We run laboratories and visitor centres for universities, where staff lose hours fetching, carrying and receiving guests.
We want a wheeled humanoid service robot with two arms, hands and a head that sees and hears, at home in rooms built for people.

1. Fifty a year. It is a premium product: usefulness comes before price, but tooling must suit that number.
2. It passes doors 800 mm wide and 2.0 m high. In aisles 1.0 m wide it turns on the spot and moves off sideways.
3. It sets things down 200 mm beyond the front of its own base, on tables 0.75 m high and shelves 1.6 m high.
4. It carries 5 kg in each hand, both at once, by a handle or as a tray.
5. It drives at 1.3 m/s empty, and at 0.7 m/s with the load held close.
6. It climbs ramps of 1 in 12, and keeps all wheels on the floor when one stands on a 5 mm bump.
7. It runs five hours on a charge at an average of 250 W, on 48 V.
8. It docks on our chargers: two 32 mm contacts, 166 mm apart and 108 mm above the floor, 15 A.
9. It weighs at most 150 kg, for our van's tail lift, and can be hoisted.
10. Anyone can stop it from behind, high or low. It must not collapse when power fails, and a trapped person can be freed. It will be assessed to ISO 13482.
11. It works indoors, in dry rooms at 10 to 30 °C, with no cable outside to catch.
12. Our technicians service it with hand tools; one person changes the battery.

The maker is a small robotics firm. It and its suppliers can mould, cast, print, turn, mill, forge, extrude, cut, fold, weld, form plastic sheet and coat, and it buys drives, sensors and electronics from catalogues.

The designer's answer:

**What the rooms and the load ask**

The hard cases are a full load held out at arm's length, and a tall body on a base that must turn in a 1.0 m aisle. With the arm level, 5 kg in the palm hangs 726 mm from the shoulder: 5 × 9.81 × 0.726 = 36 Nm. The arm's own 8 kg or so, centred about 0.3 m out, brings this to 60 Nm. At the elbow the load alone gives 23 Nm.

**A base that can leave sideways**

Two driven wheels with castors turn on the spot but cannot move off sideways. Roller wheels can, but they hold a direction only while all four press on the floor. I choose four driven wheels, each steered through ±100 degrees, at the price of four more actuators.

Wheels of 140 mm at 1,230 degrees a second give 1.5 m/s. Four times 7 Nm at a 70 mm radius push with 400 N; a ramp of 1 in 12 asks 110 N of 135 kg.

Each wheel unit slides up to 6 mm on two posts, against springs preloaded to about 415 N. A 5 mm bump lifts that wheel and its diagonal partner about 2.5 mm each, to 455 N apiece, plus the unit's own weight of some 40 N. Of the robot's 1,226 N this leaves some 120 N on each of the other two, so all four stay down while the mass is centred.

The chassis is a welded steel box with an 8 mm floor, 4 mm webs and a 6 mm deck. The floor's 12 kg lies 40 mm above the ground, where weight helps. The battery slides in between the webs.

**One folding leg instead of a lifting column**

A column would raise the shoulders with one drive, but keeps them above one spot. A leg with ankle, knee and hip also moves them fore and aft: leaned 15 degrees, its 645 mm of shin and thigh carry the hip 167 mm forward. With the shin 50 degrees back and the thigh 40 degrees forward, the shoulders sink to 1,266 mm. With the palm 200 mm above a 0.75 m table, a straight arm then reaches about 370 mm ahead of the base. Standing upright, with the palm 200 mm above a 1.6 m shelf, it reaches about 390 mm ahead.

The price is three strong joints. In the worst poses that still stand, I estimate 390 Nm in them. The size 32 reducer is rated for 280 Nm on average and 450 Nm at peak. Its motor gives 0.255 Nm/A × 16 A × 161 × 0.7 = 460 Nm. Long holds go to the brake: about 4.9 Nm × 161 = 790 Nm.

The ankle stands on two 16 mm pedestals of 7075. At 450 Nm the most loaded of the driven pedestal's three M8 screws sees 2.7 kN. The thigh is two 12 mm cheeks of 7075 with a milled bridge. Each joint is driven on the right and runs on a ball bearing on the left.

**One joint design in four sizes**

Complete actuators would save work, and I buy them for the steering, neck, forearm and wrist. The twelve larger joints are built here from bought reducers, frameless motors, brakes and encoder rings, in turned and milled 6061 housings, so that bore, length and board fit the limbs. Size 20 drives the shoulder, rated at 64 Nm against 60, or 62 with a handle. That rests on a guessed arm weight, so the arm must be weighed before release; above 64 Nm it needs size 25. Size 17, at 35 Nm, would be overloaded there but suits the elbow. Size 25 turns the waist.

**Arms with an elbow that can move aside**

Six axes would place the hand but fix the elbow. A seventh lets the elbow swing clear of a shelf or a person. The shoulder roll, elbow and wrist yaw each hang on one 7075 cheek, and the second prong of each fork is only a cover. The upper cheek is 40 × 16 mm; 60 Nm across it, less its cable groove, gives 39 MPa.

**A wrist too narrow for its motor**

The pitch actuator is 65 mm long with its brake. Set outward on the wrist's axis it would reach about 95 mm from the middle, where the forearm's half width is 51 mm. So it lies across the forearm, 96 mm higher, and turns the wrist through two cranks and two steel rods. At 70 degrees the rods' couple is only 10.3 mm wide. Holding 5 kg at the palm takes about 9.7 Nm, hence 950 N in each rod, or 24 MPa in an 8 × 5 mm bush. The yaw actuator sits inside the wrist's cross.

**Hands that hold without power**

Each hand has six gearmotors: one for each finger and two for the thumb. Their worms lock themselves, and a slip clutch lets a struck finger give way. A crossed steel link curls each fingertip with its finger. Handles hang in the hooked fingers and a tray lies between both hands, on the palms: its 49 N a hand would slip the clutches of four fingertips, which yield at 11 N each. A pinch should hold about 1 kg.

**Making fifty a year**

Some fifty different nylon pieces would each need an injection mould that fifty robots a year cannot repay. They are printed in PA12, and the outer covers are painted. The leg's long covers are vacuum-formed ABS, which needs only a simple form: a shin cover comes out 465 mm long without a joint. Only the rubber neck sleeve has a closed mould. Load-bearing brackets are milled aluminium, and chassis plates are laser-cut steel.

**Power and cables inside the joints**

A 48 V, 30 Ah pack holds 1,440 Wh, or 5.8 hours at 250 W. Seven leads of 4 mm lie six round one, 12.6 mm across, in the 19 mm bushes of the leg's hollow shafts. Two couplings, one in the shin and one on the thigh, part them for service. One bundle, a single thinner cable beyond the elbow, runs down each arm from board to board.

Stop buttons sit on the base's rear and between the shoulder blades. They halt the axes under power; then two contactors in series open and the brakes close. To free someone, a key selector names one of the 20 braked joints of leg, waist, neck and arms, and a guarded button opens only that brake.

**Order of assembly and service**

Joint modules are built on the bench. The chassis gets its electrics, wheels and shell; then come the leg, battery, torso frame, shoulders, chest, head, arms and hands. Covers come off with ordinary screws, some of them on the leg under taped caps and a taped panel. Two screws free the battery door and two the 11 kg battery. Four M10 threads in the deck take lifting eyes.

**Check against the brief**

- Number and price: the processes suit fifty a year; not costed.
- Doors: met, 562 mm over the elbows with hanging arms and 1,748 mm upright.
- Aisles: met with hanging arms; it turns within 742 mm and is 683 mm long over the stop button.
- Tables and shelves: tables met for reach, 370 mm ahead of the base; tipping there has to be worked out. Shelves to be tested with a full load: 390 mm upright, but 209 mm with the leg leaned 15 degrees back, and one degree more would leave 196 mm.
- 5 kg in each hand: missed, as it holds for short lifts only, and not in every pose. With the load at the palm and the wrist fully bent, the forearm twist sees about 9.3 Nm, over its 8.9 Nm average rating but under its 11 Nm peak. A handle in the hooked fingers hangs some 50 mm farther out and adds 2.3 Nm there, which is too much, so the wrist must then stay straighter. It also puts about 12 Nm on the wrist's pitch drive, which is rated for 11 Nm and 22 Nm at peak. Continuous work is limited to 3.5 kg. To lift these limits, the forearm and wrist drives must be rated for 15 Nm, a quarter over those 12 Nm, as the handle's place is a guess; their room in the forearm and their weight on the shoulder have to be worked out.
- Speed: met, 1.5 m/s empty and 0.8 m/s with the load held close.
- Ramps: drive force met; stability to be tested. Driving on the ramp asks for a tipping margin of 0.33 g, and I estimate 0.34 g with the load at the chest. That is too close, so on ramps the controller sets the loaded robot's shin 50 degrees back instead of 30, for about 0.4 g.
- 5 mm bump: met with the mass centred; to be tested in reaching poses.
- Five hours: met with a new battery, 5.8; missed with one worn to 80%, at 4.6. The pack must hold 33 Ah, or be replaced at 87%.
- Charger: met, by two 32 mm contacts for 15 A, 166 mm apart and 108 mm up.
- Mass: estimated at 125 kg; to be weighed. Hoisting: lifting threads provided; the slings' way past torso and arms to be tested.
- Stopping, power failure, release and ISO 13482: release missed, as it works only while the battery has power, and not on the wheels; the rest is provided for, to be tested. A small second 48 V battery must feed the release, and the hub in the chest that tells the joints which one the key names, when the main one fails; its room, its regular charging and a change-over that cannot undo a stop have to be worked out.
- Dry rooms: met, as they ask for no sealing; temperature to be tested, after working out the joint motors' heat at 30 °C.
- No outside cables: met. Some 20 mm of the leg's leads would lie bare where they cross the open well low in the base, so a hood on the ankle cap covers them, to about 2 mm from the shell.
- Service: battery met, 11 kg and four screws, the door's included. The rest needs only hand tools but stays open, as the base's shell, which covers the lidars and steering drives, lifts off only after the upper body is removed. It must be parted so that it comes off round the leg.

The weak spot is tipping. With both loads held out and the leg upright, I estimate that 0.18 g lifts two wheels (0.12 g leaned 15 degrees forward), so the robot may only creep at 0.1 m/s there. At shelves the controller therefore leans the leg 15 degrees back, and how hard a shove it then stands has to be tested. The model that follows has neither the second battery, the stronger drives, the parted shell nor a release for the wheels; delivery waits for all four. The controller refuses poses that tip it or make it strike itself. The leg joints exceed their average rating in extreme poses: their mean load has to be worked out, and the controller must limit the time there. A push of about 200 N moves the robot against its wheel brakes, which the key doesn't release. The key needs a 21st position for them and a release lead to their drivers, and the risk assessment must settle what push the robot has to stand.

design.py (build123d, millimetres) builds the pieces and their assembly, and ends with product, the parts list, where each made piece names the folder of its shop programs. Part 1 of 6:

FILE: design.py
"""Wheeled humanoid service robot: steered base, folding leg, two seven-axis arms with hands, pan and tilt head."""

import functools
import math
from collections import defaultdict
from types import SimpleNamespace as Sizes

from build123d import *


# ---------------------------------------------------------------- axes and links
WHEEL_X, WHEEL_Y, WHEEL_R, WHEEL_W = 203, 225, 70, 60
ANKLE_Y, ANKLE_Z = -100, 254
SHIN, THIGH, HIP_TO_WAIST = 315, 330, 112
SHOULDER_X, SHOULDER_Y, SHOULDER_Z, ARM_ROOT = 226, 20, 445, 155  # from the waist's output face
NECK_Y, NECK_Z, NECK = 33, 522, 83
UPPER_ARM, ARM_TWIST, FOREARM, FOREARM_TWIST, WRIST = 260, 176, 293, 115, 93
KNUCKLES = [(-29.4, -125), (-9.8, -128), (9.8, -128), (29.4, -125)]  # y, z in the hand
PHALANX, FINGER_TIP, THUMB_BONE, THUMB_TIP = 37, 53, 54, 43
THUMB_Y, THUMB_Z, THUMB_ROOT, THUMB_SPREAD = 27, -56, (9, -3), 50

# ---------------------------------------------------------------- pose, degrees
SHIN_LEAN, KNEE_BEND, ARM_SWING = 30, 46, 17
ELBOW_BEND = {"left": 35, "right": 53}
HAND_CLOCK = 25  # the hands sit turned in their sockets, thumbs inward
THUMB_SWING, FINGER_CURL = {"left": 30, "right": 15}, {"left": 7, "right": 0}

# ---------------------------------------------------------------- skin
WALL, BODY_WALL, INLAY, SEAM, BOND = 2.5, 3, 1.8, 0.3, 0.1  # INLAY: depth of the recess for a bonded panel
PAD_T = 1.5  # cut sheet that is bonded on
# Base, plan at each height: z, half width, half length, corner radius
BASE_HEM, BASE_PLAN, BASE_WALL, DRAFT = 162, (256, 331, 125), 3, 1 / 60
BASE_DOME = [(282, 254, 329, 123), (301, 242, 300, 114), (319, 216, 243, 98), (333, 184, 172, 74), (342, 148, 84, 50)]
DOME_SLOPES = (45, 62, 72, 76)  # of the wall's normal, above the eaves
WELL_X, WELL_Y, WELL_BEVEL, SILL_Z, SILL_X = 118, 294, 12, 226, 94
PANEL_X, PANEL_Y, SIDE_SCREW = 143, 136, (200, 173)  # y, z of the screws near the hem
BELT = Sizes(z=246, below=14, above=11, depth=4, dip=209, dip_x=108, dip_angle=21)  # a vee groove, which narrows to half where it dips under the sill
LIDAR_X, LIDAR_Y, POD_TOP, LIDAR_TOP, DOME_D = 190, -205, 330, 361, 54
SONAR_Z, SONAR_ANGLE, SONAR_PITCH, SONAR_FACE, SONAR_D = 196, 17, 27, (54, 24), 16
LAMP_Y, LAMP_ZS, LAMP_FACE, LAMP_STEM = 174, (208, 222), (36, 10), 6
EYE_AT, EYE_D = (188, 269), 9
BUMPER_Y, BUMPER_FLARE, CONTACT_X, CONTACT_Z, CONTACT_D = -328, 18, 83, 108, 32
SHIN_R, SHIN_X, SHIN_PANEL = 75, 65, (39, 29, 269, 11)  # half width, bottom, top, corner radius
CHEEK_X, CHEEK_T, CHEEK_R, RIM_R, RIM_X, THIGH_X = 67, 12, 73, 78, 84, 107
THIGH_CROWN = [(RIM_X + SEAM, 76.5, 4), (87, 76.1, 14), (93, 73, 38), (101, 64, 60), (THIGH_X, 48, 90)]  # x, radius, slope of the wall's normal
CAP_D, CAP_DEPTH, HIP_DISC_D = 90, 2, 76
HIP_BLOCK, HIP_R, HIP_LEDGE, HIP_TOP, FLANGE_TOP, WAIST_D = (65, 67, 12), 74, 44, 93, 105, 118  # half width, half depth, corner chamfer
# Torso and head, faceted plan at each height: z, half width, front, back, half width of the front facet, y where the side begins
TORSO = [(10, 112, -87, 96, 82, -62), (75, 117, -97, 106, 81, -62), (150, 118, -105, 110, 79, -58), (230, 120, -110, 111, 76, -50),
         (310, 129, -111, 112, 72, -42), (380, 136, -107, 113, 70, -36), (450, 136, -97, 110, 68, -36), (525, 131, -85, 104, 66, -36)]
TORSO_CORNERS, HEAD_CORNERS = ((42, 42, 50), (0.36, 0.36)), ((16, 16, 20), (0.46, 0.98))  # radii, and the rear facets in half widths
TORSO_TOP = [(-130, 394), (-100, 424), (-52, 471, 30), (2, 518, 30), (56, 518, 30), (130, 440)]  # y, z, radius
SHOULDER_SLOPE = [(66, 520), (150, 503)]
BLUE_HEM, FLANK_SEAM, BELLY_SINK = 57, 210, 5
ARCH = [(135, BLUE_HEM), (104, BLUE_HEM, 14), (82, 233, 20)]  # right half of the opening for the belly: x, z, radius
BAND = [(68, 295, 30), (101, 317, 25), (109, 359, 3), (66, 346, 40)]
BELLY_POCKET = [(38, 188, 8), (43, 208, 6)]  # its mouth; the sides slope in
FLANK_INSERT = (48, FLANK_SEAM, 64, 84)  # y, z, half axes
NECK_PLAN = (61, -50, 76, 40)  # half width, front, back, corner radius
COLLAR_D = 128
HEAD = [(-59, 31, -79, 14, 12, -46), (-32, 50, -86, 34, 20, -48), (0, 62, -89, 46, 28, -47), (35, 67, -89, 50, 34, -49),
        (70, 68, -88, 44, 44, -55), (105, 66, -86, 26, 54, -68), (135, 63, -84, 4, 52, -70)]
HEAD_SIDE = [(-110, -56), (-56, -54, 20), (60, -16), (60, 60, 50), (-12, 132, 30), (-78, 129.4, 12), (-90, 114), (-110, 114)]  # y, z, radius; the brow is rounded
HEAD_FRONT = [(22, -55, 30), (90, 4), (90, 60), (62, 131.5, 13)]  # x, z, radius
VISOR = [(20, -37, 24), (52, -11, 44), (72, 26, 10), (72, 44, 10), (56, 91, 12)]
CROWN, CROWN_H = [(-44, 46), (-14, 46), (4, 62, 8), (-8, 140), (-76, 140), (-72, 104, 60)], 2.5  # a raised band up from each ear: y, z, radius
EAR_Y, EAR_Z, EAR_D, EAR_X, MIC_D = -33, 34, 40, 73, 24
CAMERA_Z, CAMERA_FACE, CAMERA_Y, LENS_XS = 106, (96, 19), -83, (-39, -21, 21, 39)
# Limbs, oval at each height: z, half size in x, half size in y, fullness (2 is an ellipse), then the middle's x and y if off the axis
SHOULDER_CAP, SHOULDER_DRUM, ARM_D, FORK_END, TUBE_END = (52, 65), (51, 35), 86, -84, -180
SHOULDER_LID, ELBOW_LID, LID_T = 70, 58, 2.4
SHOULDER_NECK = [(70.5, 44, 44, 2), (61, 44, 44, 2), (57, 40.5, 39.5, 2.2), (53, 37, 34.4, 2.6), (40, 36.5, 34, 2.8), (20, 36.5, 34, 2.8)]
SHOULDER_FORK = [(-20, 50, 65, 5.5), (-38, 45.5, 64, 4.5), (-54, 43.5, 60, 3.4), (-68, 43, 52.5, 2.5), (FORK_END, 43, 44, 2)]
ELBOW_CAP, ELBOW_DRUM = (44, 55), (43, 28)
ELBOW_NECK = [(79.5, 42, 42, 2), (73, 41.5, 40.5, 2), (66, 35.5, 33.5, 2.3), (59, 29.5, 28, 2.8), (48, 27.2, 27, 3.4), (20, 27, 27, 3.4)]
FOREARM_UPPER = [(-25, 54.5, 42, 5), (-52, 52, 37, 4.4), (-66, 48, 35.5, 3.8), (-90, 38, 34.5, 2.7), (-114.5, 34.5, 34.5, 2.2)]
FOREARM_LOWER = [(-115.5, 34.5, 34.5, 2.2), (-140, 41.5, 35.5, 2.8), (-170, 49, 37, 4), (-200, 51, 37, 5), (-235, 51, 34, 5.5), (-270, 51, 30.5, 6)]
FLUTE, FLUTE_W, FLUTE_DEPTH = [(31, -54), (19, -92, 60), (18, -122, 80), (33, -190, 120), (35, -222)], 7, 0.6  # along each edge of the forearm: x, z, radius
FORK_TIP, THROAT, THROAT_BEVEL = (29, 51), -231, 27  # the bevel begins at this y
WRIST_CAP, RING_D, RING_TOP, SOCKET_D, CUFF_D = (29, 47), 74, -68, 56, 66
WRIST_FORK = [(-14, 26, 46.5, 5), (-28, 18, 45, 4.6), (-42, 14.5, 43.5, 4.2), (-54, 21, 42, 3.4), (RING_TOP, 35, 37.5, 2)]
SLEEVE = [(468, 60.5, 62.5, 3, 0, 13), (490, 60.2, 60, 2.9, 0, 15.5), (512, 58.5, 54.5, 2.7, 0, 21), (530, 50.5, 48, 2.3, 0, 27.5),
          (550, 44, 43.5, 2.1, 0, 32), (595, 42.5, 42.5, 2, 0, 33)]
PALM = [(-21.3, 21, 24, 2.2), (-42, 20, 32, 2.6), (-70, 22, 40, 3), (-94, 22.5, 43, 3.6), (-106, 19.5, 43.5, 4.4), (-114.5, 15, 43, 5.5)]
FINGER = (9.7, 9.3, 5.5)  # half thickness, half width, corner radius

# ---------------------------------------------------------------- screws and bearings
PITCH = {2: 0.4, 2.5: 0.45, 3: 0.5, 4: 0.7, 5: 0.8, 6: 1, 8: 1.25, 10: 1.5}
CLEAR = {2: 2.4, 2.5: 2.9, 3: 3.4, 4: 4.5, 5: 5.5, 6: 6.6, 8: 9, 10: 11}
CAP_HEAD = {2: 3.8, 2.5: 4.5, 3: 5.5, 4: 7, 5: 8.5, 6: 10, 8: 13, 10: 16}
SINK = {2: 4.4, 2.5: 5, 3: 6.5, 4: 8, 5: 10, 6: 11, 8: 15}
BEARINGS = {"6803": (17, 26, 5), "6804": (20, 32, 7), "6805": (25, 37, 7), "6807": (35, 47, 7), "6907": (35, 55, 10)}
PLAY, TIGHT, PILOT_H, LEAD_IN = 0.04, 0.02, 2, 0.5
CABLE_BUSHES = {8: (6, 8), 10: (8, 5), 12: (10, 7), 14: (11, 9.5), 17: (14, 9.5), 21: (18, 16.5), 22: (19, 10), 29: (24, 9.5)}  # by hole: bore, length


# ---------------------------------------------------------------- joint modules
BOARD_T, TRACK_W, READING_GAP, SENSOR_H = 1.6, 6, 0.4, 0.9  # a ring's two nonius tracks, and the sensor on the board's underside
COIL_GAP, CUP_WEB = 1, 4.3  # air round a winding head; the end cup's wall behind it, which takes the brake's screws
RING_GAP, RING_STEP = 0.6, 0.5  # from the output's magnet ring to the rotor; height of the tube's shoulder behind that ring
SEAL_GRIP = 0.2  # of a seal's rubber outside in its seat


def module(size, **given):
    """Sizes of a strain-wave joint along its axis: the output face is z = 0, the motor lies below. rated: the reducer's limit for the average load."""
    m = Sizes(size=size, out_angles=(0, 45, 135, 180, 225, 315), **given)
    m.shaft, m.race, m.width = BEARINGS[m.bearing]
    m.seat = -m.gear - m.flange  # bears on the link
    m.cam = (2.5 - m.gear, round(2.5 - 0.6 * m.gear))  # wave generator
    m.lip = PILOT_H - m.gear - LEAD_IN - m.seal_w  # the shaft seal lies against it
    m.wall = m.lip - 1 - m.width  # back of the front bearing
    m.iron = (m.wall - 1 - m.stack, m.wall - 1)
    m.coils = (m.iron[0] - m.heads, m.iron[1] + m.heads)  # the winding heads reach over both bearings
    m.coil_d = (m.stator - 5, m.rotor + 4)
    m.groove_d = (m.coil_d[0] + 2 * COIL_GAP, m.coil_d[1] - 2 * COIL_GAP)  # for the heads, in housing and end cup
    m.grooves = (m.coils[0] - COIL_GAP, m.coils[1] + COIL_GAP)  # their floors
    m.floor = m.grooves[0] - CUP_WEB  # the brake stands on it
    m.rear = m.floor + m.width + 0.3  # end of the housing
    m.brake_end = m.floor - m.brake_l
    m.tracks = m.brake_end - 4  # face of both encoder rings
    m.shaft_end = m.brake_end - 2.1
    m.board = m.tracks - READING_GAP - SENSOR_H
    m.tube_end, m.tube_step, m.tube_seat = m.board - BOARD_T - 1, m.shaft_end - RING_GAP, m.tube[0] - 2 * RING_STEP
    m.tube_bush = m.tube[0] + (3 if m.tube[0] > 18 else 2)  # ISO 3547
    m.hub = m.shaft - 1 + 2 * TIGHT  # seats of the wave generator and the brake's disc
    m.spigot = m.body - (0.1 if m.body > 80 else PLAY)
    m.cup_pcd, m.lead_r, m.dowel_r = (m.stator + m.body) / 2, m.stator / 2 - 2.5, (m.pilot + m.out_pcd) / 4
    return m


M17 = module(17, outer=80, gear=27, front=7, ring_pcd=74, ring_m=3, ring_l=(35, 25), out_d=60, out_pcd=44, out_m=4, pilot=16, dowel=4, flange=6, body=66,
             stator=52, stack=14, heads=4, rotor=30, bearing="6803", seal=23, seal_w=3, nose=(15, 21, 3), tube=(12, 10), cup_m=2.5, cup_l=25, brake_d=42, brake_l=9, brake_pcd=35, brake_m=2.5,
             ratio=101, rated=35, peak=60, motor_nm=0.5, nm_per_amp=0.11, amps=8, wire=1.7, grams=dict(reducer=450, stator=90, rotor=30, brake=70))
M20 = module(20, outer=90, gear=30, front=10, ring_pcd=84, ring_m=3, ring_l=(35, 25), out_d=70, out_pcd=50, out_m=4, pilot=20, dowel=4, flange=6, body=74,
             stator=60, stack=18, heads=5, rotor=35, bearing="6804", seal=28, seal_w=4, nose=(18, 24, 3), tube=(14, 12), cup_m=2.5, cup_l=30, brake_d=50, brake_l=10, brake_pcd=42, brake_m=2.5,
             ratio=101, rated=64, peak=107, motor_nm=0.95, nm_per_amp=0.16, amps=10, wire=1.7, grams=dict(reducer=630, stator=160, rotor=50, brake=110))
M25 = module(25, outer=110, gear=35, front=11, ring_pcd=102, ring_m=4, ring_l=(40, 30), out_d=86, out_pcd=64, out_m=5, pilot=24, dowel=5, flange=7, body=92,
             stator=76, stack=18, heads=5, rotor=44, bearing="6805", seal=33, seal_w=4, nose=(22, 28, 4), tube=(18, 16), cup_m=3, cup_l=30, brake_d=64, brake_l=10, brake_pcd=54, brake_m=3,
             ratio=101, rated=87, peak=150, motor_nm=1.3, nm_per_amp=0.22, amps=10, wire=1.7, grams=dict(reducer=1150, stator=280, rotor=90, brake=190))
M32 = module(32, outer=142, gear=43, front=15, ring_pcd=132, ring_m=5, ring_l=(45, 35), out_d=112, out_pcd=90, out_m=8, pilot=32, dowel=6, flange=8, body=120,
             stator=104, stack=24, heads=6, rotor=60, bearing="6807", seal=42, seal_w=4, nose=(30, 37, 4), tube=(25, 22), cup_m=4, cup_l=35, brake_d=90, brake_l=12, brake_pcd=76, brake_m=3,
             ratio=161, rated=280, peak=450, motor_nm=3.3, nm_per_amp=0.255, amps=16, wire=2.2, grams=dict(reducer=2600, stator=750, rotor=240, brake=450))
MODULES = (M17, M20, M25, M32)
HEXAGON, KEEPER_ANGLES, DOWEL_ANGLE = range(0, 360, 60), (90, 270), 90
RING_ANGLES = [a for a in range(0, 360, 30) if a not in KEEPER_ANGLES]  # ten screws go into the link; the two keepers hold the module together
CUP_ANGLES, BRAKE_ANGLES, LEAD_ANGLE, DIAGONALS = (30, 150, 270), (0, 180), 90, (45, 135, 225, 315)
LEAD_HOLE, LEAD_PITCH, LEAD_SLEEVE = 3.2, 4.4, 6  # a sleeved hole for each phase: 1.5 mm2 in size 32, 1 mm2 in the others
# Bought actuators of neck and forearm twist, of the wrist and of the steering, with the output face at z = 0
SMALL = Sizes(d=50, nose=5.5, length=54, boss=32, case_pcd=42, case_m=3, out_d=28, out_pcd=19, out_m=3, out_angles=range(30, 360, 60), pilot=11, bore=7, socket=12, brake=(0, 0))
PLANETARY = Sizes(**{**vars(SMALL), "d": 55, "length": 56, "bore": 0, "brake": (36, 9)})  # diameter and length of the brake on its back
STEER = Sizes(d=80, nose=13, length=75, boss=52, case_pcd=68, case_m=4, out_d=46, out_pcd=32, out_m=5, out_angles=DIAGONALS, pilot=22, bore=18, socket=15, brake=(0, 0))
SIDE_SOCKET = -29

# ---------------------------------------------------------------- chassis and running gear
FLOOR_Z, FLOOR_T, DECK_Z, DECK_T, DECK = 36, 8, 160, 6, (251, 326, 114)
WEB_X, WEB_T, WEB_Y, SKIRT_X, SKIRT_Y, SKIRT_T = 120, 4, 300, 243, 110, 2
BAY = (FLOOR_Z + FLOOR_T, DECK_Z - DECK_T)
BULKHEAD_YS, DOOR_BAR = (-164, -74), 15  # front faces of the two walls under the pedestals; side of the square bar under the deck's end
BAR_Z = BAY[1] - DOOR_BAR / 2
CORNER_POST_X, SKIRT_SCREW_ZS, SKIRT_PLAY, WELD_ROOM = 200, (64, 134), 0.5, 6  # the corner posts are of the same bar
LIFTING_THREADS = (90, 240)  # M10 in the well's corners, for eye bolts
BATTERY, BATTERY_EAR, SOCKET_IN, SOCKET_FUNNEL = (113, -68, 93), 4, 14, 4  # half width, front, height
BATTERY_SCREWS, DOOR_SCREWS, BUMPER_SCREWS = [(-40, BAR_Z), (40, BAR_Z)], [(-80, BAR_Z), (80, BAR_Z)], [(-70, -290), (70, -290)]
SOCKET_Z, SOCKET_NOSE, SOCKET_BACK, SOCKET_FLANGE = 100, (40, 20), 16, 4  # the battery slides onto it
SOCKET_SCREWS = [(-28, SOCKET_Z), (28, SOCKET_Z)]
WEB_PORT, DECK_PORT, PORT_D = (-96, 100), (165, -71), 30
POST_R, POST_ANGLE, POST_D, POST_TOP, BUMP = 68, 20, (20, 24, 16), 275, 6  # stem, collar, top
STEER_PLATE_Z, STEER_PLATE_T, BRIDGE_T, STEER_PORT = DECK_Z, 12, 4, (78, 100, 27)  # the port is wider where the carrier swings
STEER_SUNK = 4.5
CARRIER_X, CARRIER_TOP, CARRIER_FOOT, HUB_PCD, HUB_PILOT = (-45, -33), 159, 17, 30, 14
HUB_LEAD, HUB_LEAD_R = 8, 25  # three phases of 1.5 mm2, encoder and brake in one screened cable; radius of its bends
GROOVE_W, GROOVE_Z, GROOVE_STEP = 10, 144, (-37, 139)  # for that cable; beyond this x the floor is lower, where it turns down
BUSH = Sizes(d=25, flange=32, flange_t=3, spigot=24.4, length=45)  # the spigot guides the spring
SPRING = Sizes(wire=3.5, outer=32, coils=8, free=125, seat=STEER_PLATE_Z + STEER_PLATE_T + BUSH.flange_t)  # two press a wheel down with 415 N
LIDAR_ON_BRIDGE = tuple(Vector(LIDAR_X - WHEEL_X, LIDAR_Y + WHEEL_Y).rotate(Axis.Z, POST_ANGLE))[:2]
LIDAR_PCD, LIDAR_PORT = 50, -10
FOOT_IN, FOOT_H, FOOT_YS, FOOT_X, PANEL_FOOT_Y = 12, 20, (60, 143), 100, 118  # feet of shell and panels, which the deck's screws draw down
SHELL_TAB, SHELL_LAP, HOOK = (14, 20, 3), 8, Sizes(x=(146, 150), half=50, z=329)  # the panel's hook drops into a gutter of the shell
UNIT, UNIT_HOLES = (96, 54, 30), (-42, 42)  # flanged housings of the bought electronics
UNIT_SOCKETS = [(x, y) for y in (-12, 12) for x in (-24, -8, 8, 24)]
DECK_UNITS = [("Wheel driver", 184, -116), ("Wheel driver", -184, -116), ("Base controller", 196, -26), ("Converter", 196, 34), ("Safety controller", 184, 100)]
RESISTOR_AT = -4, 100  # y, z on the left web, which takes its heat
CONTACTOR, CONTACTORS = Sizes(d=40, height=42, holes=24, studs=9, stud=8), [(-180, -26), (-222, -26)]
POWER_BOARD, POWER_HOLES, POWER_AT, SPACER_H = (90, 110), (39, 49), (-185, 58), 10
POWER_PLUGS = dict(supply=(-21, -40), standby=(3, -41), converter=(30, -42), left_wheels=(33, -23), right_wheels=(33, -8), leg=(33, 7), body=(33, 22), resistor=(33, 37),
                   safety=(22, 49))  # their first pins
BUTTON_X, BUTTON_HEIGHT, PANEL_HOLE = 60, 210, 22  # stop and power buttons, left and right on the base's back
HARNESS_Z, HARNESS_W, HARNESS_PITCH = 178, 34, 4.3  # notch in the well's right wall, for seven cables side by side

# ---------------------------------------------------------------- leg
FRAME_X, FRAME_R, FRAME_WAIST, FRAME_RAIL = (-49, CHEEK_X + M32.seat), 71, 64, 12
STUB = Sizes(d=35, shoulder=40, flange=5, dish=(-56, -60), hollow=(26, 4), screw=6, cap_t=3)  # the harness turns in the hollow
COUPLING = Sizes(width=36, length=40, height=16, leads=10, ears=24, ear_t=3)  # leads: their height over its foot
COUPLING_BAR, CHEEK_POCKET, THIGH_COUPLING = (28, 5), Sizes(y=(-56, 18), end=66, floor=5), (-19, 135)  # width and thickness of the shin's bar; y, z on the cheek
PEDESTAL_T, PEDESTAL_R, DRUM_X, PEDESTAL_YS, DRUM_SCREWS = 16, 72, 95, (-50, 0, 50), [(-58, -62), (58, -62)]
SHIN_SCREWS, DIMPLE_D, SHIN_WALL = [(18, 100), (18, SHIN - 100)], 12, 3.2  # the wall is what is left of the drawn sheet
BRIDGE_Y, BRIDGE_Z, BRIDGE_SCREWS = (22, 60, 68), (70, 106, 248), [(y, z) for y in (32, 52) for z in (125, 230)]
RIM_SCREWS, RIM_SPIGOT = [(y, z) for y in (-66, 66) for z in (50, THIGH / 2, THIGH - 50)], (72, 3)  # radius, height
CAP_SCREW_Y, STANDOFF = 33, THIGH_X - CAP_DEPTH - BODY_WALL - CHEEK_X - CHEEK_T
FLANGE_SCREWS, HIP_POCKET_Z = [(50, 52), (-50, 52), (-50, -52), (50, -52)], 50

# ---------------------------------------------------------------- torso and head
TORSO_BASE_T, PLATE_T, PLATE_GAP, PLATE_TOP, PLATE_FEET = 10, 8, 38, 460, (-78, -62, 62, 78)
SIDE_X = (ARM_ROOT + M20.seat - 10, ARM_ROOT + M20.seat)
SIDE_SCREW_ZS, COLLAR_SCREWS, NECK_SCREW_XS = (-55, -64, -89), [(-20, -51), (20, -51)], (-15, 15)
ARMPIT_SCREW = (24, -77)  # y, z from the shoulder's axis
BELLY_SCREWS = [(-76, -45), (76, -45), (-40, 75), (40, 75)]
CHEST_SCREWS = [(x, z) for x in (-68, 68) for z in (258, 385)]
BACK_SCREWS, FLANK_SCREWS = [(x, z) for x in (-45, 45) for z in (360, 440)], [(68, 85), (68, 112)]
COMPUTER, COMPUTER_SCREWS = (54, 150, 335, 60), [(x, z) for x in (-46, 46) for z in (160, 325)]  # half width, bottom, top, depth
FAN, FAN_ZS, HUB_Z, SPEAKER_Z = 60, (205, 280), 175, 341
BACK_BUTTONS = {"Stop button": (0, 408), "Release selector": (64, 315), "Release button": (-64, 315)}  # the stop lies between the shoulder blades, 1.36 m above the floor
BACK_SEAT, SEAT_D, GUARD = (103, 113.5), 36, (30, 8)  # bore and height of the collar round the release button
DUCT = Sizes(half=46, z=(171, 314), y=(78.5, 106.5, 109.6))  # y: its face round the fans, its back under the flanks, its root in the back shell
SLOT_W, INTAKE, UPPER_OUTLET, LOWER_OUTLET = 5, (80, range(222, 304, 9)), (70, range(338, 379, 10)), (42, range(90, 161, 10), 31)  # length, heights, x of the middle
USB_LEAD, USB_PORT, USB_LOOP = 4, (17, 38), (32, 540)  # hole in the neck plate, and how far before the axis; radius and degrees of the loop round the neck's drive
NECK_CHEEK_X, HEAD_BAR, HEAD_SEAM = (19, 24), (54, 62, 15), -10
HELMET_SCREWS, HELMET_PAIRS, CAMERA_SCREWS = [(-15, 58), (15, 58)], [(-46, 70), (46, 70), (-48, 22), (48, 22)], [(-25, 88), (25, 88)]

# ---------------------------------------------------------------- arm
ROLL_OUT, ELBOW_OUT, BRACKET_T = -38, 38, 10
DRUM_PAIRS = [(-52.5, -17), (-52.5, 17)]
UPPER_CHEEK = Sizes(t=16, half=20, fillet=5, chamfer=(8, 13), groove=5, groove_w=6)
UPPER_FOOT, UPPER_FOOT_SCREWS, FORK_PAIRS = (-66, -53.5, 28), [(x, y) for x in (-11, 11) for y in (-20, 20)], [(-26, -58.6), (26, -58.6)]
ARM_LID, ARM_PORT_Z, ELBOW_SCREW_Z, ELBOW_PAIRS = 7, -78.5, 56, [(-18, 60), (18, 60)]
ELBOW_THROAT = [(-44, -88), (-35.2, -76), (-33.4, -65.5), (-31, -57.8), (-5, -37.8), (28, -31), (80, -25), (80, 80), (-80, 80), (-80, -88)]  # swept by the upper arm
LOWER_CHEEK = Sizes(t=11, half=19, fillet=5, chamfer=(4, 15), groove=5, groove_w=9)
LOWER_FOOT, FOREARM_PAIR, FOREARM_SCREW = (SMALL.length - FOREARM_TWIST, -53), (27, -55.5), (0, -56.5)
WRIST_CHEEK_X, YOKE_SCREWS = (30, 35), [(y, z) for y in (-9, 9) for z in (-152, -163)]
PITCH_OUT, PITCH_MOTOR_Z, WRIST_PITCH = WRIST_CHEEK_X[0] + PLANETARY.nose, -197, (-70, 70)
WRIST_CRANK = Sizes(d=41, t=3.5, throw=15, pin=8, play=0.03, screw=4)  # two opposite pins; at 30 HRC they are hard enough for PTFE bushes
WRIST_ROD = Sizes(t=5, eye=13, bush=10, shank=(-1.25, 4.75), lift=0.1, span=FOREARM + PITCH_MOTOR_Z - WRIST_CRANK.play)  # short by the pins' play, so that both rods are taut
WRIST_STOP = Sizes(pin=4, length=8, r=19.5, notch=4.4, angle=WRIST_PITCH[1] + 1.5)  # a dowel in the drive cheek ends the pitch at 72 degrees, before the rods meet
TRUNNION = Sizes(d=25, seat=27, length=5, flange=32, flange_t=1, proud=0.4)  # flanged plain bush
FORK_SCREWS = [(22, -174), (18, -254)]  # on the drive cheek and on the idler cheek, front and rear
CROSS_R, CROSS_FLAT, CROSS_Y = 30, 29.5, 28
HAND_CHEEK = Sizes(t=8, half=11, fillet=4, chamfer=(4, 10))
YAW_OUT, HAND_FOOT_T, HAND_FOOT_YS = -29, 8, (-20, -6, 8)
WRIST_PAIRS, WRIST_PORT_Y, RADIAL_Z = [(-16, -62), (16, -62)], 21, -83

# ---------------------------------------------------------------- hand
GEARMOTOR = Sizes(r=7, y=(-5.8, 4.4), length=44, screw=26, peg=36, hub=7.5, key=4)
CHANNEL, LINK_Y, LINK_PIN_L, PIN_PLAY = 6.2, (4.5, 6), 10, 0.03  # the holes of link, lever and fingertip are reamed
STUD_AT, TIP_PIN_AT = (5.5, -50), (6, 200)  # radius and angle, from the knuckle and from the middle joint: the link works on 4 mm or more through the whole curl
LINK_W, LINK_EYE, TIP_LEVER = 3, 4.6, Sizes(t=1.5, half=3.5, tail=22)
KEY_PLATE, TIP_PAD, TIP_FLAT, THUMB_REACH = (11, 1.5), (16, 10), -6.9, 100  # past 90 degrees the thumb stands between index and middle finger
PALM_PLATE_X, PALM_FLOOR, PALM_FOOT_YS, PALM_PAIRS = (7, 11), 6.2, (-9, 9), [(-28, -74), (12, -37)]
HAND_BOARD, HAND_BOARD_Z, HAND_BOARD_YS = (40, 14), -73, (-16.5, 16.5)

# ================================================================ modelling helpers
X, Y, Z = Vector(1, 0, 0), Vector(0, 1, 0), Vector(0, 0, 1)
CUT, KEEP = Mode.SUBTRACT, Mode.INTERSECT
FAR = 700


def polar(radius, angle):
    return radius * math.cos(math.radians(angle)), radius * math.sin(math.radians(angle))


def circle_of(diameter, angles):
    return [polar(diameter / 2, a) for a in angles]


def corners(x, y):
    return [(x, y), (-x, y), (-x, -y), (x, -y)]


def rounded_wire(points):
    """Closed outline through (x, y) or (x, y, corner radius)."""
    ends = []
    for before, here, after in zip([points[-1], *points], points, [*points[1:], points[0]]):
        p = Vector(*here[:2])
        u, v = (Vector(*before[:2]) - p).normalized(), (Vector(*after[:2]) - p).normalized()
        radius, half = here[2] if len(here) > 2 else 0, math.acos(max(-1, min(1, u.dot(v)))) / 2
        run = radius / math.tan(half)
        ends.append((p + u * run, p + (u + v).normalized() * (radius / math.sin(half) - radius) if radius else None, p + v * run))
    edges = []
    for (start, middle, end), following in zip(ends, [*ends[1:], ends[0]]):
        if middle is not None:
            edges.append(Edge.make_three_point_arc(start, middle, end))
        if (following[0] - end).length > 1e-5:
            edges.append(Edge.make_line(end, following[0]))
    return Wire(edges)


def outline(points):
    return Face(rounded_wire(points))


def mirrored(half):
    """A whole outline from the points of its right half."""
    return [*half, *[(-p[0], *p[1:]) for p in reversed(half)]]


def grown(points, by):
    """An anticlockwise outline moved outward."""
    out = []
    for before, here, after in zip([points[-1], *points], points, [*points[1:], points[0]]):
        p = Vector(*here[:2])
        u, v = (p - Vector(*before[:2])).normalized(), (Vector(*after[:2]) - p).normalized()
        m, n = u.cross(Z), v.cross(Z)
        q = p + (m + n) * (by / (1 + m.dot(n)))
        radius = here[2] if len(here) > 2 else 0
        out.append((q.X, q.Y, max(radius + math.copysign(1, u.cross(v).Z) * by, 0.5) if radius else 0))
    return out


def oblong(u0, u1, v0, v1, radius=0):
    return outline([(u0, v0, radius), (u1, v0, radius), (u1, v1, radius), (u0, v1, radius)])


def disc(diameter, u=0, v=0):
    return Face(Wire.make_circle(diameter / 2, Plane((u, v, 0))))


def prism(face, axis, start, end):
    """A face drawn in (y, z), (x, z) or (x, y), extruded along X, Y or Z."""
    plane = Plane.YZ.offset(start) if axis == X else Plane.XZ.offset(-start) if axis == Y else Plane.XY.offset(start)
    return Solid.extrude(face.moved(plane.location), axis * (end - start))


def pad(face, axis, start, end, mode=Mode.ADD):
    add(prism(face, axis, start, end), mode=mode)


def slab(x=(-FAR, FAR), y=(-FAR, FAR), z=(-FAR, FAR)):
    return prism(oblong(*sorted(x), *sorted(y)), Z, *sorted(z))


def drafted(plan, axis, start, end):
    """Like a prism of plan(0), but moved out by the draft on its way to the end."""
    planes = [Plane.YZ.offset(at) if axis == X else Plane.XZ.offset(-at) if axis == Y else Plane.XY.offset(at) for at in (start, end)]
    return Solid.make_loft([plan(by).outer_wire().moved(plane.location) for plane, by in zip(planes, (0, DRAFT * abs(end - start)))], ruled=True)


def rod(diameter, at, way, length):
    return Solid.make_cylinder(diameter / 2, length, Plane(at, z_dir=way))


def turned(profile, at=(0, 0, 0), way=Z):
    """Body of revolution through (diameter, z), (diameter, z, chamfer) or (diameter, z, -corner radius)."""
    points = []
    for before, here, after in zip([profile[-1], *profile], profile, [*profile[1:], profile[0]]):
        p, edge = Vector(here[0] / 2, here[1]), here[2] if len(here) > 2 else 0
        if edge > 0:
            points += [tuple(p + (Vector(q[0] / 2, q[1]) - p).normalized() * edge)[:2] for q in (before, after)]
        else:
            points.append((p.X, p.Y, -edge))
    solid = Solid.revolve(outline(points).moved(Plane.XZ.location), 360, Axis.Z)
    return solid.moved(Plane(at, z_dir=way).location)


def ring(outer, inner, z0, z1, edge=0):
    return turned([(inner, z0, edge), (outer, z0, edge), (outer, z1, edge), (inner, z1, edge)])


def oval(z, a, b, fullness, x=0, y=0):
    """A section between an ellipse and a rectangle, in two halves."""
    def point(step):
        t = (step + 1.5) * math.pi / 14
        r = (abs(math.cos(t)) ** fullness + abs(math.sin(t)) ** fullness) ** (-1 / fullness)
        return Vector(x + a * r * math.cos(t), y + b * r * math.sin(t), z)

    return Wire([Edge.make_spline([point(k) for k in range(first, first + 15)], [point(k + 0.5) - point(k - 0.5) for k in (first, first + 14)],
                                  parameters=list(range(15)), scale=False) for first in (0, 14)])


def evened(rows, step=9):
    """Rows at even steps, on curves that pass through the given ones and never overshoot them."""
    steps = [math.hypot(b[0] - a[0], max(abs(b[1] - a[1]), abs(b[2] - a[2]))) for a, b in zip(rows, rows[1:])]
    rates = [[(v - u) / h for u, v in zip(a, b)] for a, b, h in zip(rows, rows[1:], steps)]
    slopes = [rates[0], *([2 * p * q / (p + q) if p * q > 0 else 0 for p, q in zip(a, b)] for a, b in zip(rates, rates[1:])), rates[-1]]
    out, count = [], max(round(sum(steps) / step), 8)
    for i in range(count + 1):
        s, k = i * sum(steps) / count, 0
        while k < len(steps) - 1 and s > steps[k]:
            s, k = s - steps[k], k + 1
        t, h = s / steps[k], steps[k]
        out.append([(1 + 2 * t) * (1 - t) ** 2 * a + t * (1 - t) ** 2 * h * p + t * t * (3 - 2 * t) * b + t * t * (t - 1) * h * q
                    for a, b, p, q in zip(rows[k], rows[k + 1], slopes[k], slopes[k + 1])])
    return out


def barrel(cap, axis, wall=0, z=0, way=1):
    """Rows that close a limb round a joint's axis, from the tip to the axis; cap is (radius, half length)."""
    radius, half = cap[0] - wall, cap[1] - wall
    rows = []
    for angle, fullness in ((80, 3), (68, 3.3), (54, 4), (38, 5), (20, 5.7), (0, 6)):
        across, high = polar(radius, angle)
        along = half * (1 - (high / radius) ** 6) ** (1 / 6)
        rows.append((z + way * high, *((along, across) if axis == X else (across, along)), fullness))
    return rows


def thinned(rows, wall, past=(1, 1)):
    """The rows of the room inside a wall; it runs past the first and the last row."""
    out = []
    for k, row in enumerate(rows):
        a, b = rows[max(k - 1, 0)], rows[min(k + 1, len(rows) - 1)]
        shift = past[0] * (k == 0) * math.copysign(1, a[0] - b[0]) + past[1] * (k == len(rows) - 1) * math.copysign(1, b[0] - a[0])
        out.append((row[0] + shift * bool(wall), *(row[i] - wall * math.hypot(1, (b[i] - a[i]) / (b[0] - a[0])) for i in (1, 2)), *row[3:]))
    return out


def limb(rows, step=9):
    return Solid.make_loft([oval(*row) for row in evened(rows, step)])


def facets(row, wall, radii, tail):
    """An eight-cornered plan with rounded corners; tail: the rear facets, across and along, in half widths."""
    z, half, front, back, facet, side = row
    plan = mirrored([(facet, front, radii[0]), (half, side, radii[1]), (half, back - tail[1] * half, radii[2]), (half - tail[0] * half, back, radii[2])])
    return rounded_wire(grown(plan, -wall)).moved(Pos(0, 0, z))


def faceted(rows, wall, radii, tail, past=0):
    return Solid.make_loft([facets((z + past * ((k == len(rows) - 1) - (k == 0)), *plan), wall, radii, tail) for k, (z, *plan) in enumerate(rows)])


def lollipop(radius, length, half, angle=90, blend=9):
    """A round head on a neck that runs out toward the angle; a neck narrower than the head is blended in."""
    if half >= radius:
        return outline([(radius, length), (-radius, length), (-radius, -radius, radius), (radius, -radius, radius)]).rotate(Axis.Z, angle - 90)
    centre = Vector(half + blend, math.sqrt((radius + blend) ** 2 - (half + blend) ** 2))
    touch, foot = centre * (radius / (radius + blend)), centre - X * blend
    middle = centre + ((touch + foot) / 2 - centre).normalized() * blend
    flip = lambda p: Vector(-p.X, p.Y)
    edges = [Edge.make_three_point_arc(flip(touch), (0, -radius), touch), Edge.make_three_point_arc(touch, middle, foot),
             Edge.make_line(foot, (half, length)), Edge.make_line((half, length), (-half, length)), Edge.make_line((-half, length), flip(foot)),
             Edge.make_three_point_arc(flip(foot), flip(middle), flip(touch))]
    return Face(Wire(edges)).rotate(Axis.Z, angle - 90)


def on(axis, level, spots):
    """Points on a face across the axis, from their (y, z), (x, z) or (x, y)."""
    return [Vector(level, u, v) if axis == X else Vector(u, level, v) if axis == Y else Vector(u, v, level) for u, v in spots]


def drill(spots, way, diameter, depth):
    add([rod(diameter, p, way, depth) for p in spots], mode=CUT)


def tap(spots, way, size, depth, blind=True):
    """Tapped holes; a blind one is drilled three pitches deeper."""
    core = size - PITCH[size]
    end = depth + 3 * PITCH[size]
    add([turned([(0, 0), (size, 0), (size, depth), (core, depth), (core, end), (0, end)], p, way) if blind else rod(size, p, way, depth) for p in spots], mode=CUT)


def counterbore(spots, way, size, sunk, depth):
    add([turned([(0, 0), (SINK[size], 0), (SINK[size], sunk), (CLEAR[size], sunk), (CLEAR[size], depth), (0, depth)], p, way) for p in spots], mode=CUT)


def countersink(spots, way, size, depth):
    """For ISO 10642 heads."""
    head = 2.24 * size
    add([turned([(0, 0), (head, 0), (CLEAR[size], (head - CLEAR[size]) / 2), (CLEAR[size], depth), (0, depth)], p, way) for p in spots], mode=CUT)


def seat(at, way, diameter, depth):
    """A bored seat with its lead-in."""
    add(turned([(0, 0), (diameter + 2 * LEAD_IN, 0), (diameter, LEAD_IN), (diameter, depth), (0, depth)], at, way), mode=CUT)


def output_face(m, frame, depth, cable_way=None):
    """Pilot, cable way, screw holes and dowel hole of the face that an output at this frame drives."""
    spots = lambda diameter, angles: [(frame * Pos(*p)).position for p in circle_of(diameter, angles)]
    way = Plane(frame).z_dir
    seat(frame.position, way, m.pilot, PILOT_H + 0.5)
    drill([frame.position], way, *cable_way or (m.pilot - 3, depth))
    drill(spots(m.out_pcd, m.out_angles), way, CLEAR[m.out_m], depth)
    if m in MODULES:
        drill(spots(2 * m.dowel_r, [DOWEL_ANGLE]), way, m.dowel, min(depth, 2 * m.dowel + 1))


def module_seat(m, frame, depth, blind=0):
    """Bore and tapped holes that take a module whose output face lies at this frame."""
    face = frame * Pos(0, 0, m.seat)
    way = -Plane(frame).z_dir
    seat(face.position, way, m.body, depth)
    tap([(face * Pos(*p)).position for p in circle_of(m.ring_pcd, RING_ANGLES)], way, m.ring_m, blind or depth, bool(blind))


def facing(origin, z_dir, x_dir):
    return Plane(origin, x_dir, z_dir).location


def bosses(spots, way, inside, diameter=9.6, reach=200):
    """Posts from these points out into a cover's wall."""
    for p in spots:
        add((rod(diameter, p, way, reach) & inside).solids().sort_by_distance(p)[0])


def screw_wells(spots, way, floor=3, size=3, reach=200):
    """Clearance holes through the floors of bosses, with wells for the heads."""
    add([turned([(0, -0.5), (CLEAR[size], -0.5), (CLEAR[size], floor), (SINK[size], floor), (SINK[size], reach), (0, reach)], p, way) for p in spots], mode=CUT)


def pilot_holes(spots, way, depth=12, diameter=2.3):
    """For thread-forming screws."""
    add([rod(diameter, p - way * 0.5, way, depth + 0.5) for p in spots], mode=CUT)


def lid_seat(diameter, way, top, inside):
    """A ledge for the round lid over a joint's screws."""
    add(turned([(diameter - 8, top - LID_T - 2), (diameter + 6, top - LID_T - 2), (diameter + 6, top), (diameter - 8, top)], way=way) & inside)
    add(turned([(0, top - 8), (diameter - 7, top - 8), (diameter - 7, top - LID_T), (diameter + 2 * SEAM, top - LID_T), (diameter + 2 * SEAM, top + 2), (0, top + 2)], way=way), mode=CUT)


# Where each output face lies on the link that carries its motor
LEG_DRIVE, HALF_TURN = facing((CHEEK_X, 0, 0), X, Y), Rot(0, 0, 180)  # the leg's driven pieces are turned round, so that their outputs lie on the right
WAIST_DRIVE = facing((0, 0, 0), -Z, X)
PITCH_DRIVE = facing((ARM_ROOT - SHOULDER_X, 0, 0), X, Y)
ROLL_DRIVE = facing((0, ROLL_OUT, 0), -Y, X)
TWIST_DRIVE = facing((0, 0, -ARM_TWIST), -Z, X)
ELBOW_DRIVE = facing((ELBOW_OUT, 0, 0), X, Y)
FOREARM_DRIVE = facing((0, 0, -FOREARM_TWIST), -Z, X)
YAW_DRIVE = facing((0, YAW_OUT, 0), -Y, X)
NOD_DRIVE = facing((NECK_CHEEK_X[0] + SMALL.nose, 0, 0), X, Y)
STEER_DRIVE = facing((0, 0, CARRIER_TOP), -Z, X)


# ================================================================ skin: the outer bodies, and with a wall the rooms inside them
CORNER = (BASE_PLAN[0] - BASE_PLAN[2], BASE_PLAN[1] - BASE_PLAN[2])


def base_plan(z, x, y, radius, wall):
    return oblong(wall - x, x - wall, wall - y, y - wall, radius - wall).outer_wire().moved(Pos(0, 0, z))


@functools.cache
def base_line(z, inset, dip_z=None, dip_inset=None):
    """A line round the base's wall, this far inside it; in front it may dip to another height and inset."""
    (x, y), radius = CORNER, BASE_PLAN[2]
    ramp = x - BELT.dip_x + radius * math.radians(BELT.dip_angle)

    def point(u, v, angle, run=ramp):  # angle: of the wall's normal, from the front; run: from the dip's end
        level, depth = (high + ((high if low is None else low) - high) * (1 - run / ramp) for high, low in ((z, dip_z), (inset, dip_inset)))
        return Vector(u, v, level) + Vector(*polar(radius - DRAFT * (level - BASE_HEM) - depth, angle - 90))

    rising = [point(x, -y, a, x - BELT.dip_x + radius * math.radians(a)) for a in (0, BELT.dip_angle / 2, BELT.dip_angle)]
    arc = lambda v, a, b: Edge.make_three_point_arc(*(point(x, v, angle) for angle in (a, (a + b) / 2, b)))
    low, back = point(BELT.dip_x, -y, 0, 0), point(x, y, 180)
    right = [Edge.make_line(low, rising[0]), Edge.make_three_point_arc(*rising), arc(-y, BELT.dip_angle, 90), Edge.make_line(point(x, -y, 90), point(x, y, 90)), arc(y, 90, 180)]
    across = lambda p: Edge.make_line(p, Vector(-p.X, p.Y, p.Z))
    return Wire([*right, across(back), *(edge.mirror(Plane.YZ) for edge in reversed(right)), across(low)])


@functools.cache
def base_skin(wall=0):
    eaves = BASE_DOME[0][0] - wall / 2
    belt = [base_line(BELT.z + up, wall + depth, BELT.dip + up / 2, wall + depth / 2) for up, depth in ((-BELT.below, 0), (0, BELT.depth), (BELT.above, 0))]
    inward = [polar(wall, slope) for slope in DOME_SLOPES]
    rim = base_plan(eaves, *(size - DRAFT * (eaves - BASE_HEM) for size in BASE_PLAN), wall)
    dome = Solid.make_loft([rim, *(base_plan(z - down, *plan, across) for (across, down), (z, *plan) in zip(inward, BASE_DOME[1:]))])
    return Solid.make_loft([base_line(BASE_HEM - wall, wall), *belt, base_line(eaves, wall)], ruled=True).fuse(dome)


def pod(wall=0):
    return turned([(0, 285 - wall), (122 - 2 * wall, 285 - wall), (92 - 2 * wall, 312 - wall / 3), (82 - 2 * wall, POD_TOP - wall, -2), (0, POD_TOP - wall)], (LIDAR_X, LIDAR_Y, 0))


def well(wall=0):
    notch = mirrored([(SILL_X, SILL_Z, 14), (WELL_X - 1, 286), (WELL_X + 1, 400)])
    plan = lambda by: oblong(-WELL_X - by, WELL_X + by, -WELL_Y - by, WELL_Y + by, 14 + by)
    rim = [(-345, 268), *((-y, z) for z, _, y, _ in BASE_DOME[1:]), *((y, z) for z, _, y, _ in BASE_DOME[:1:-1]), (WELL_Y - 6, 325)]  # the bevel follows the dome, and runs out at the rear
    vee = lambda z: outline(mirrored([(WELL_X - 20, z - WELL_BEVEL - 22), (WELL_X + 42, z - WELL_BEVEL + 40)]))
    bevel = Solid.make_loft([vee(z - 1.6 * wall).outer_wire().moved(Plane.XZ.offset(-y).location) for y, z, _ in evened([(y, z, 0) for y, z in rim], 24)])
    return [drafted(lambda by: plan(wall + by - 1), Z, BASE_HEM - 1 / DRAFT, 400), prism(outline(grown(notch, wall)), Y, -400, 40 - WELL_Y), bevel]


def shin_skin(side, wall=0):
    """The front (-1) or rear (1) half."""
    flank = SHIN_X - wall
    with BuildPart() as skin:
        pad(oblong(wall - SHIN_R, SHIN_R - wall, wall - SHIN_R, SHIN + SHIN_R - wall, SHIN_R - wall), X, -FAR, FAR)
        pad(outline(mirrored([(flank + 100 * DRAFT, -100 * side), (flank - 100 * DRAFT, 100 * side)])), Z, -FAR, FAR, KEEP)
        fillet([edge for face in skin.faces().sort_by(Axis.X)[::len(skin.faces()) - 1] for edge in face.edges()], 8 - wall)
        add(slab(y=(side * (SEAM - wall / 3), side * FAR)), mode=KEEP)
    return skin.part


def thigh_plan(radius):
    return oblong(-radius, radius, -radius, THIGH + radius, radius)


def thigh_skin(wall=0):
    crown = [(x - up, radius - out) for x, radius, slope in THIGH_CROWN for out, up in [polar(wall, slope)]]
    return Solid.make_loft([thigh_plan(radius).outer_wire().moved(Plane.YZ.offset(x).location) for x, radius in crown])


def torso_roof(wall=0):
    side = grown([(TORSO_TOP[0][0], -20), (TORSO_TOP[-1][0], -20), *reversed(TORSO_TOP)], -wall)
    front = grown(mirrored([(SHOULDER_SLOPE[1][0], -30), *reversed(SHOULDER_SLOPE)]), -wall)
    return prism(outline(side), X, -200, 200) & prism(outline(front), Y, -200, 200)


@functools.cache
def torso_skin(wall=0):
    return faceted(TORSO, wall, *TORSO_CORNERS, past=wall / 8) & torso_roof(wall)


def neck_plan(by=0):
    half, front, back, radius = NECK_PLAN
    return oblong(-half - by, half + by, front - by, back + by, radius + by)


@functools.cache
def head_skin(wall=0):
    side, front = (outline(grown(points, -wall)) for points in (HEAD_SIDE, mirrored(HEAD_FRONT)))
    return (faceted(HEAD, wall, *HEAD_CORNERS, past=wall / 4) & prism(side, X, -100, 100)) & prism(front, Y, -120, 120)


@functools.cache
def shoulder_drum_skin(wall=0):
    radius, half = SHOULDER_DRUM
    drum = rod(2 * (radius - wall), (0, -half - wall, 0), Y, 2 * (half + wall))
    return drum.fuse(limb(thinned(SHOULDER_NECK, wall, (1, 0)), 2).rotate(Axis.Y, -90))


@functools.cache
def shoulder_fork_skin(wall=0):
    return limb(barrel(SHOULDER_CAP, Y, wall) + thinned(SHOULDER_FORK, wall, (0, 1)))

@functools.cache
def elbow_skin(wall=0):
    radius, half = ELBOW_DRUM
    drum = rod(2 * (radius - wall), (-half - wall, 0, 0), X, 2 * (half + wall))
    return drum.fuse(limb(thinned(ELBOW_NECK, wall, (1, 0)), 3.5))


@functools.cache
def upper_forearm_skin(wall=0):
    return limb(barrel(ELBOW_CAP, X, wall) + thinned(FOREARM_UPPER, wall, (0, 1)), 6)


@functools.cache
def lower_forearm_skin(wall=0):
    return limb(thinned(FOREARM_LOWER, wall, (1, 0)) + barrel(FORK_TIP, X, wall, -FOREARM, -1)[::-1], 8)


@functools.cache
def wrist_fork_skin():
    return limb(barrel(WRIST_CAP, Y) + WRIST_FORK, 8)


@functools.cache
def palm_skin(wall=0):
    return limb(thinned(PALM, wall))


def digit(start, end, a, b):
    """A finger's last phalanx, from z = start to its rounded tip."""
    dome = [(end + 9 * (1 - math.sin(math.radians(t))), *(0.86 * v * math.cos(math.radians(t)) for v in (a, b)), 2.4) for t in (0, 25, 50, 72)]
    return limb([(start, a, b, 3.2), ((start + end) / 2, 0.95 * a, 0.96 * b, 2.9), *dome], 4)


# ================================================================ standard parts
def make_cap_screw(size, length):
    with BuildPart() as screw:
        add(turned([(0, -length), (size, -length, 0.12 * size), (size, 0), (CAP_HEAD[size], 0), (CAP_HEAD[size], size, 0.1 * size), (0, size)]))
        pad(outline(circle_of(0.92 * size, HEXAGON)), Z, 0.45 * size, size, CUT)
    return screw.part


def make_button_screw(size, length):
    with BuildPart() as screw:
        add(turned([(0, -length), (size, -length, 0.12 * size), (size, 0), (1.9 * size, 0), (1.9 * size, 0.1 * size), (1.5 * size, 0.36 * size), (0.85 * size, 0.55 * size), (0, 0.55 * size)]))
        pad(outline(circle_of(0.72 * size, HEXAGON)), Z, 0.2 * size, size, CUT)
    return screw.part


def make_sunk_screw(size, length):
    with BuildPart() as screw:
        add(turned([(0, -length), (size, -length, 0.1 * size), (size, -0.62 * size), (2.24 * size, 0), (0, 0)]))
        pad(outline(circle_of(0.7 * size, HEXAGON)), Z, -0.4 * size, 0, CUT)
    return screw.part


def make_tapping_screw(size, length):
    with BuildPart() as screw:
        add(turned([(0, -length), (0.2 * size, -length), (size, 0.8 * size - length), (size, 0), (1.9 * size, 0), (1.9 * size, 0.48 * size), (1.24 * size, 0.83 * size), (0, 0.83 * size)]))
        for u, v in ((0.5, 0.1), (0.1, 0.5)):
            pad(oblong(-u * size, u * size, -v * size, v * size), Z, 0.4 * size, size, CUT)
    return screw.part


def make_dowel(diameter, length):
    with BuildPart() as pin:
        add(turned([(0, 0), (diameter, 0, 0.1 * diameter), (diameter, length, 0.1 * diameter), (0, length)]))
    return pin.part


def make_cable_bush(hole):
    bore, length = CABLE_BUSHES[hole]
    with BuildPart() as bush:
        add(ring(hole - PLAY, bore, 0, length, 0.3))
    return bush.part


def make_inner_ring(number):
    bore, outside, width = BEARINGS[number]
    with BuildPart() as race:
        add(ring(bore + 0.32 * (outside - bore), bore, 0, width, 0.2))
    return race.part


def make_outer_ring(number):
    bore, outside, width = BEARINGS[number]
    with BuildPart() as race:
        add(ring(outside, bore + 0.32 * (outside - bore) + 0.2, 0, width, 0.3))
    return race.part


# ================================================================ joint modules
def make_reducer_ring(m):
    """Outer race of the crossed-roller bearing, with the flexspline; the unit comes greased, with its own lip seal."""
    cam = round(0.55 * m.outer) + 0.6
    with BuildPart() as part:
        add(turned([(m.out_d + 0.1, -m.front), (m.outer, -m.front, 0.4), (m.outer, -m.gear, 0.4), (m.stator, -m.gear, 0.3), (m.stator, 2.2 - m.gear),
                    (cam, 2.2 - m.gear), (cam, 7 - m.gear), (m.out_d + 0.1, 7 - m.gear)]))
        drill(on(Z, 0, circle_of(m.ring_pcd, [*RING_ANGLES, *KEEPER_ANGLES])), -Z, CLEAR[m.ring_m], m.gear)
    return part.part


def make_reducer_output(m):
    """Inner race and circular spline, with pilot, dowel and the seat of the inner seal."""
    cam, (tube, bore), (_, seal, width), face = round(0.55 * m.outer) + 0.6, m.tube, m.nose, m.cam[1] + 0.5
    with BuildPart() as part:
        add(turned([(bore, PILOT_H), (m.pilot - PLAY, PILOT_H, 0.4), (m.pilot - PLAY, 0), (m.out_d, 0, 0.4), (m.out_d, 7.1 - m.gear), (cam, 7.1 - m.gear), (cam, face),
                    (seal, face, 0.4), (seal, face + width), (seal - 2, face + width), (seal - 2, face + width + 1), (tube + PLAY, face + width + 1, 0.4), (tube + PLAY, -2), (bore, -2)]))
        add(turned([(0, 0), (m.dowel - TIGHT, 0), (m.dowel - TIGHT, m.dowel, 0.4), (0, m.dowel)], (*polar(m.dowel_r, DOWEL_ANGLE), 0)))
        drill(on(Z, 0, circle_of(m.out_pcd, m.out_angles)), -Z, m.out_m, 2.4 * m.out_m)
    return part.part


def make_wave_generator(m):
    with BuildPart() as part:
        add(ring(round(0.55 * m.outer), m.shaft - 1, *m.cam, 0.5))
        drill(on(Z, m.cam[1], circle_of(m.shaft + 9, (0, 180))), -Z, 3, 8)  # tapped for a puller
    return part.part


def plain_housing(m):
    """Centres the reducer, and holds shaft seal, front bearing and stator in one line."""
    # Liquid gasket seals the flange
    nose, shoulder = PILOT_H - m.gear, m.wall + m.width
    with BuildPart() as housing:
        add(turned([(m.seal, nose, LEAD_IN), (m.stator - PLAY, nose, LEAD_IN), (m.stator - PLAY, -m.gear), (m.outer, -m.gear, 0.4), (m.outer, m.seat, 0.4),
                    (m.spigot, m.seat), (m.spigot, m.rear, LEAD_IN), (m.stator, m.rear, LEAD_IN), (m.stator, m.iron[1]), (m.groove_d[0], m.iron[1]),
                    (m.groove_d[0], m.wall), (m.race - TIGHT, m.wall, LEAD_IN), (m.race - TIGHT, shoulder), (m.seal - 2, shoulder), (m.seal - 2, m.lip), (m.seal, m.lip)]))
        drill(on(Z, -m.gear, circle_of(m.ring_pcd, RING_ANGLES)), -Z, CLEAR[m.ring_m], m.flange)
        tap(on(Z, -m.gear, circle_of(m.ring_pcd, KEEPER_ANGLES)), -Z, m.ring_m, m.flange, blind=False)
        tap(on(Z, m.rear, circle_of(m.cup_pcd, CUP_ANGLES)), Z, m.cup_m, 3 * m.cup_m)
    return housing.part


def make_housing(m):
    with BuildPart() as housing:
        add(plain_housing(m))
        add(ring(*m.groove_d, m.wall, m.grooves[1]), mode=CUT)  # for the front winding head
    return housing.part


def lead_spots(m):
    return [polar(m.lead_r, LEAD_ANGLE + k * math.degrees(LEAD_PITCH / m.lead_r)) for k in (-1, 0, 1)]


def plain_end_cup(m):
    """Holds the brake and the rear bearing, which is bonded under the wave spring's preload; the driver board lies on its rim."""
    nose, shoulder = m.rear + PILOT_H, m.floor + 1.5
    with BuildPart() as cup:
        add(turned([(m.race + PLAY / 2, nose, LEAD_IN), (m.stator - PLAY, nose, LEAD_IN), (m.stator - PLAY, m.rear), (m.body - 0.6, m.rear, 0.3), (m.body - 0.6, m.board, LEAD_IN),
                    (m.stator, m.board, LEAD_IN), (m.stator, m.floor), (m.seal, m.floor), (m.seal, shoulder), (m.race + PLAY / 2, shoulder)]))
        drill(on(Z, m.rear, circle_of(m.cup_pcd, CUP_ANGLES)), -Z, CLEAR[m.cup_m], m.rear - m.board)
        tap(on(Z, nose, circle_of(m.brake_pcd, BRAKE_ANGLES)), -Z, m.brake_m, nose - m.floor, blind=False)
        drill(on(Z, nose, lead_spots(m)), -Z, LEAD_HOLE, nose - m.floor)
    return cup.part


def make_end_cup(m):
    with BuildPart() as cup:
        add(plain_end_cup(m))
        add(ring(*m.groove_d, m.grooves[0], m.rear + PILOT_H), mode=CUT)  # for the rear winding head
    return cup.part
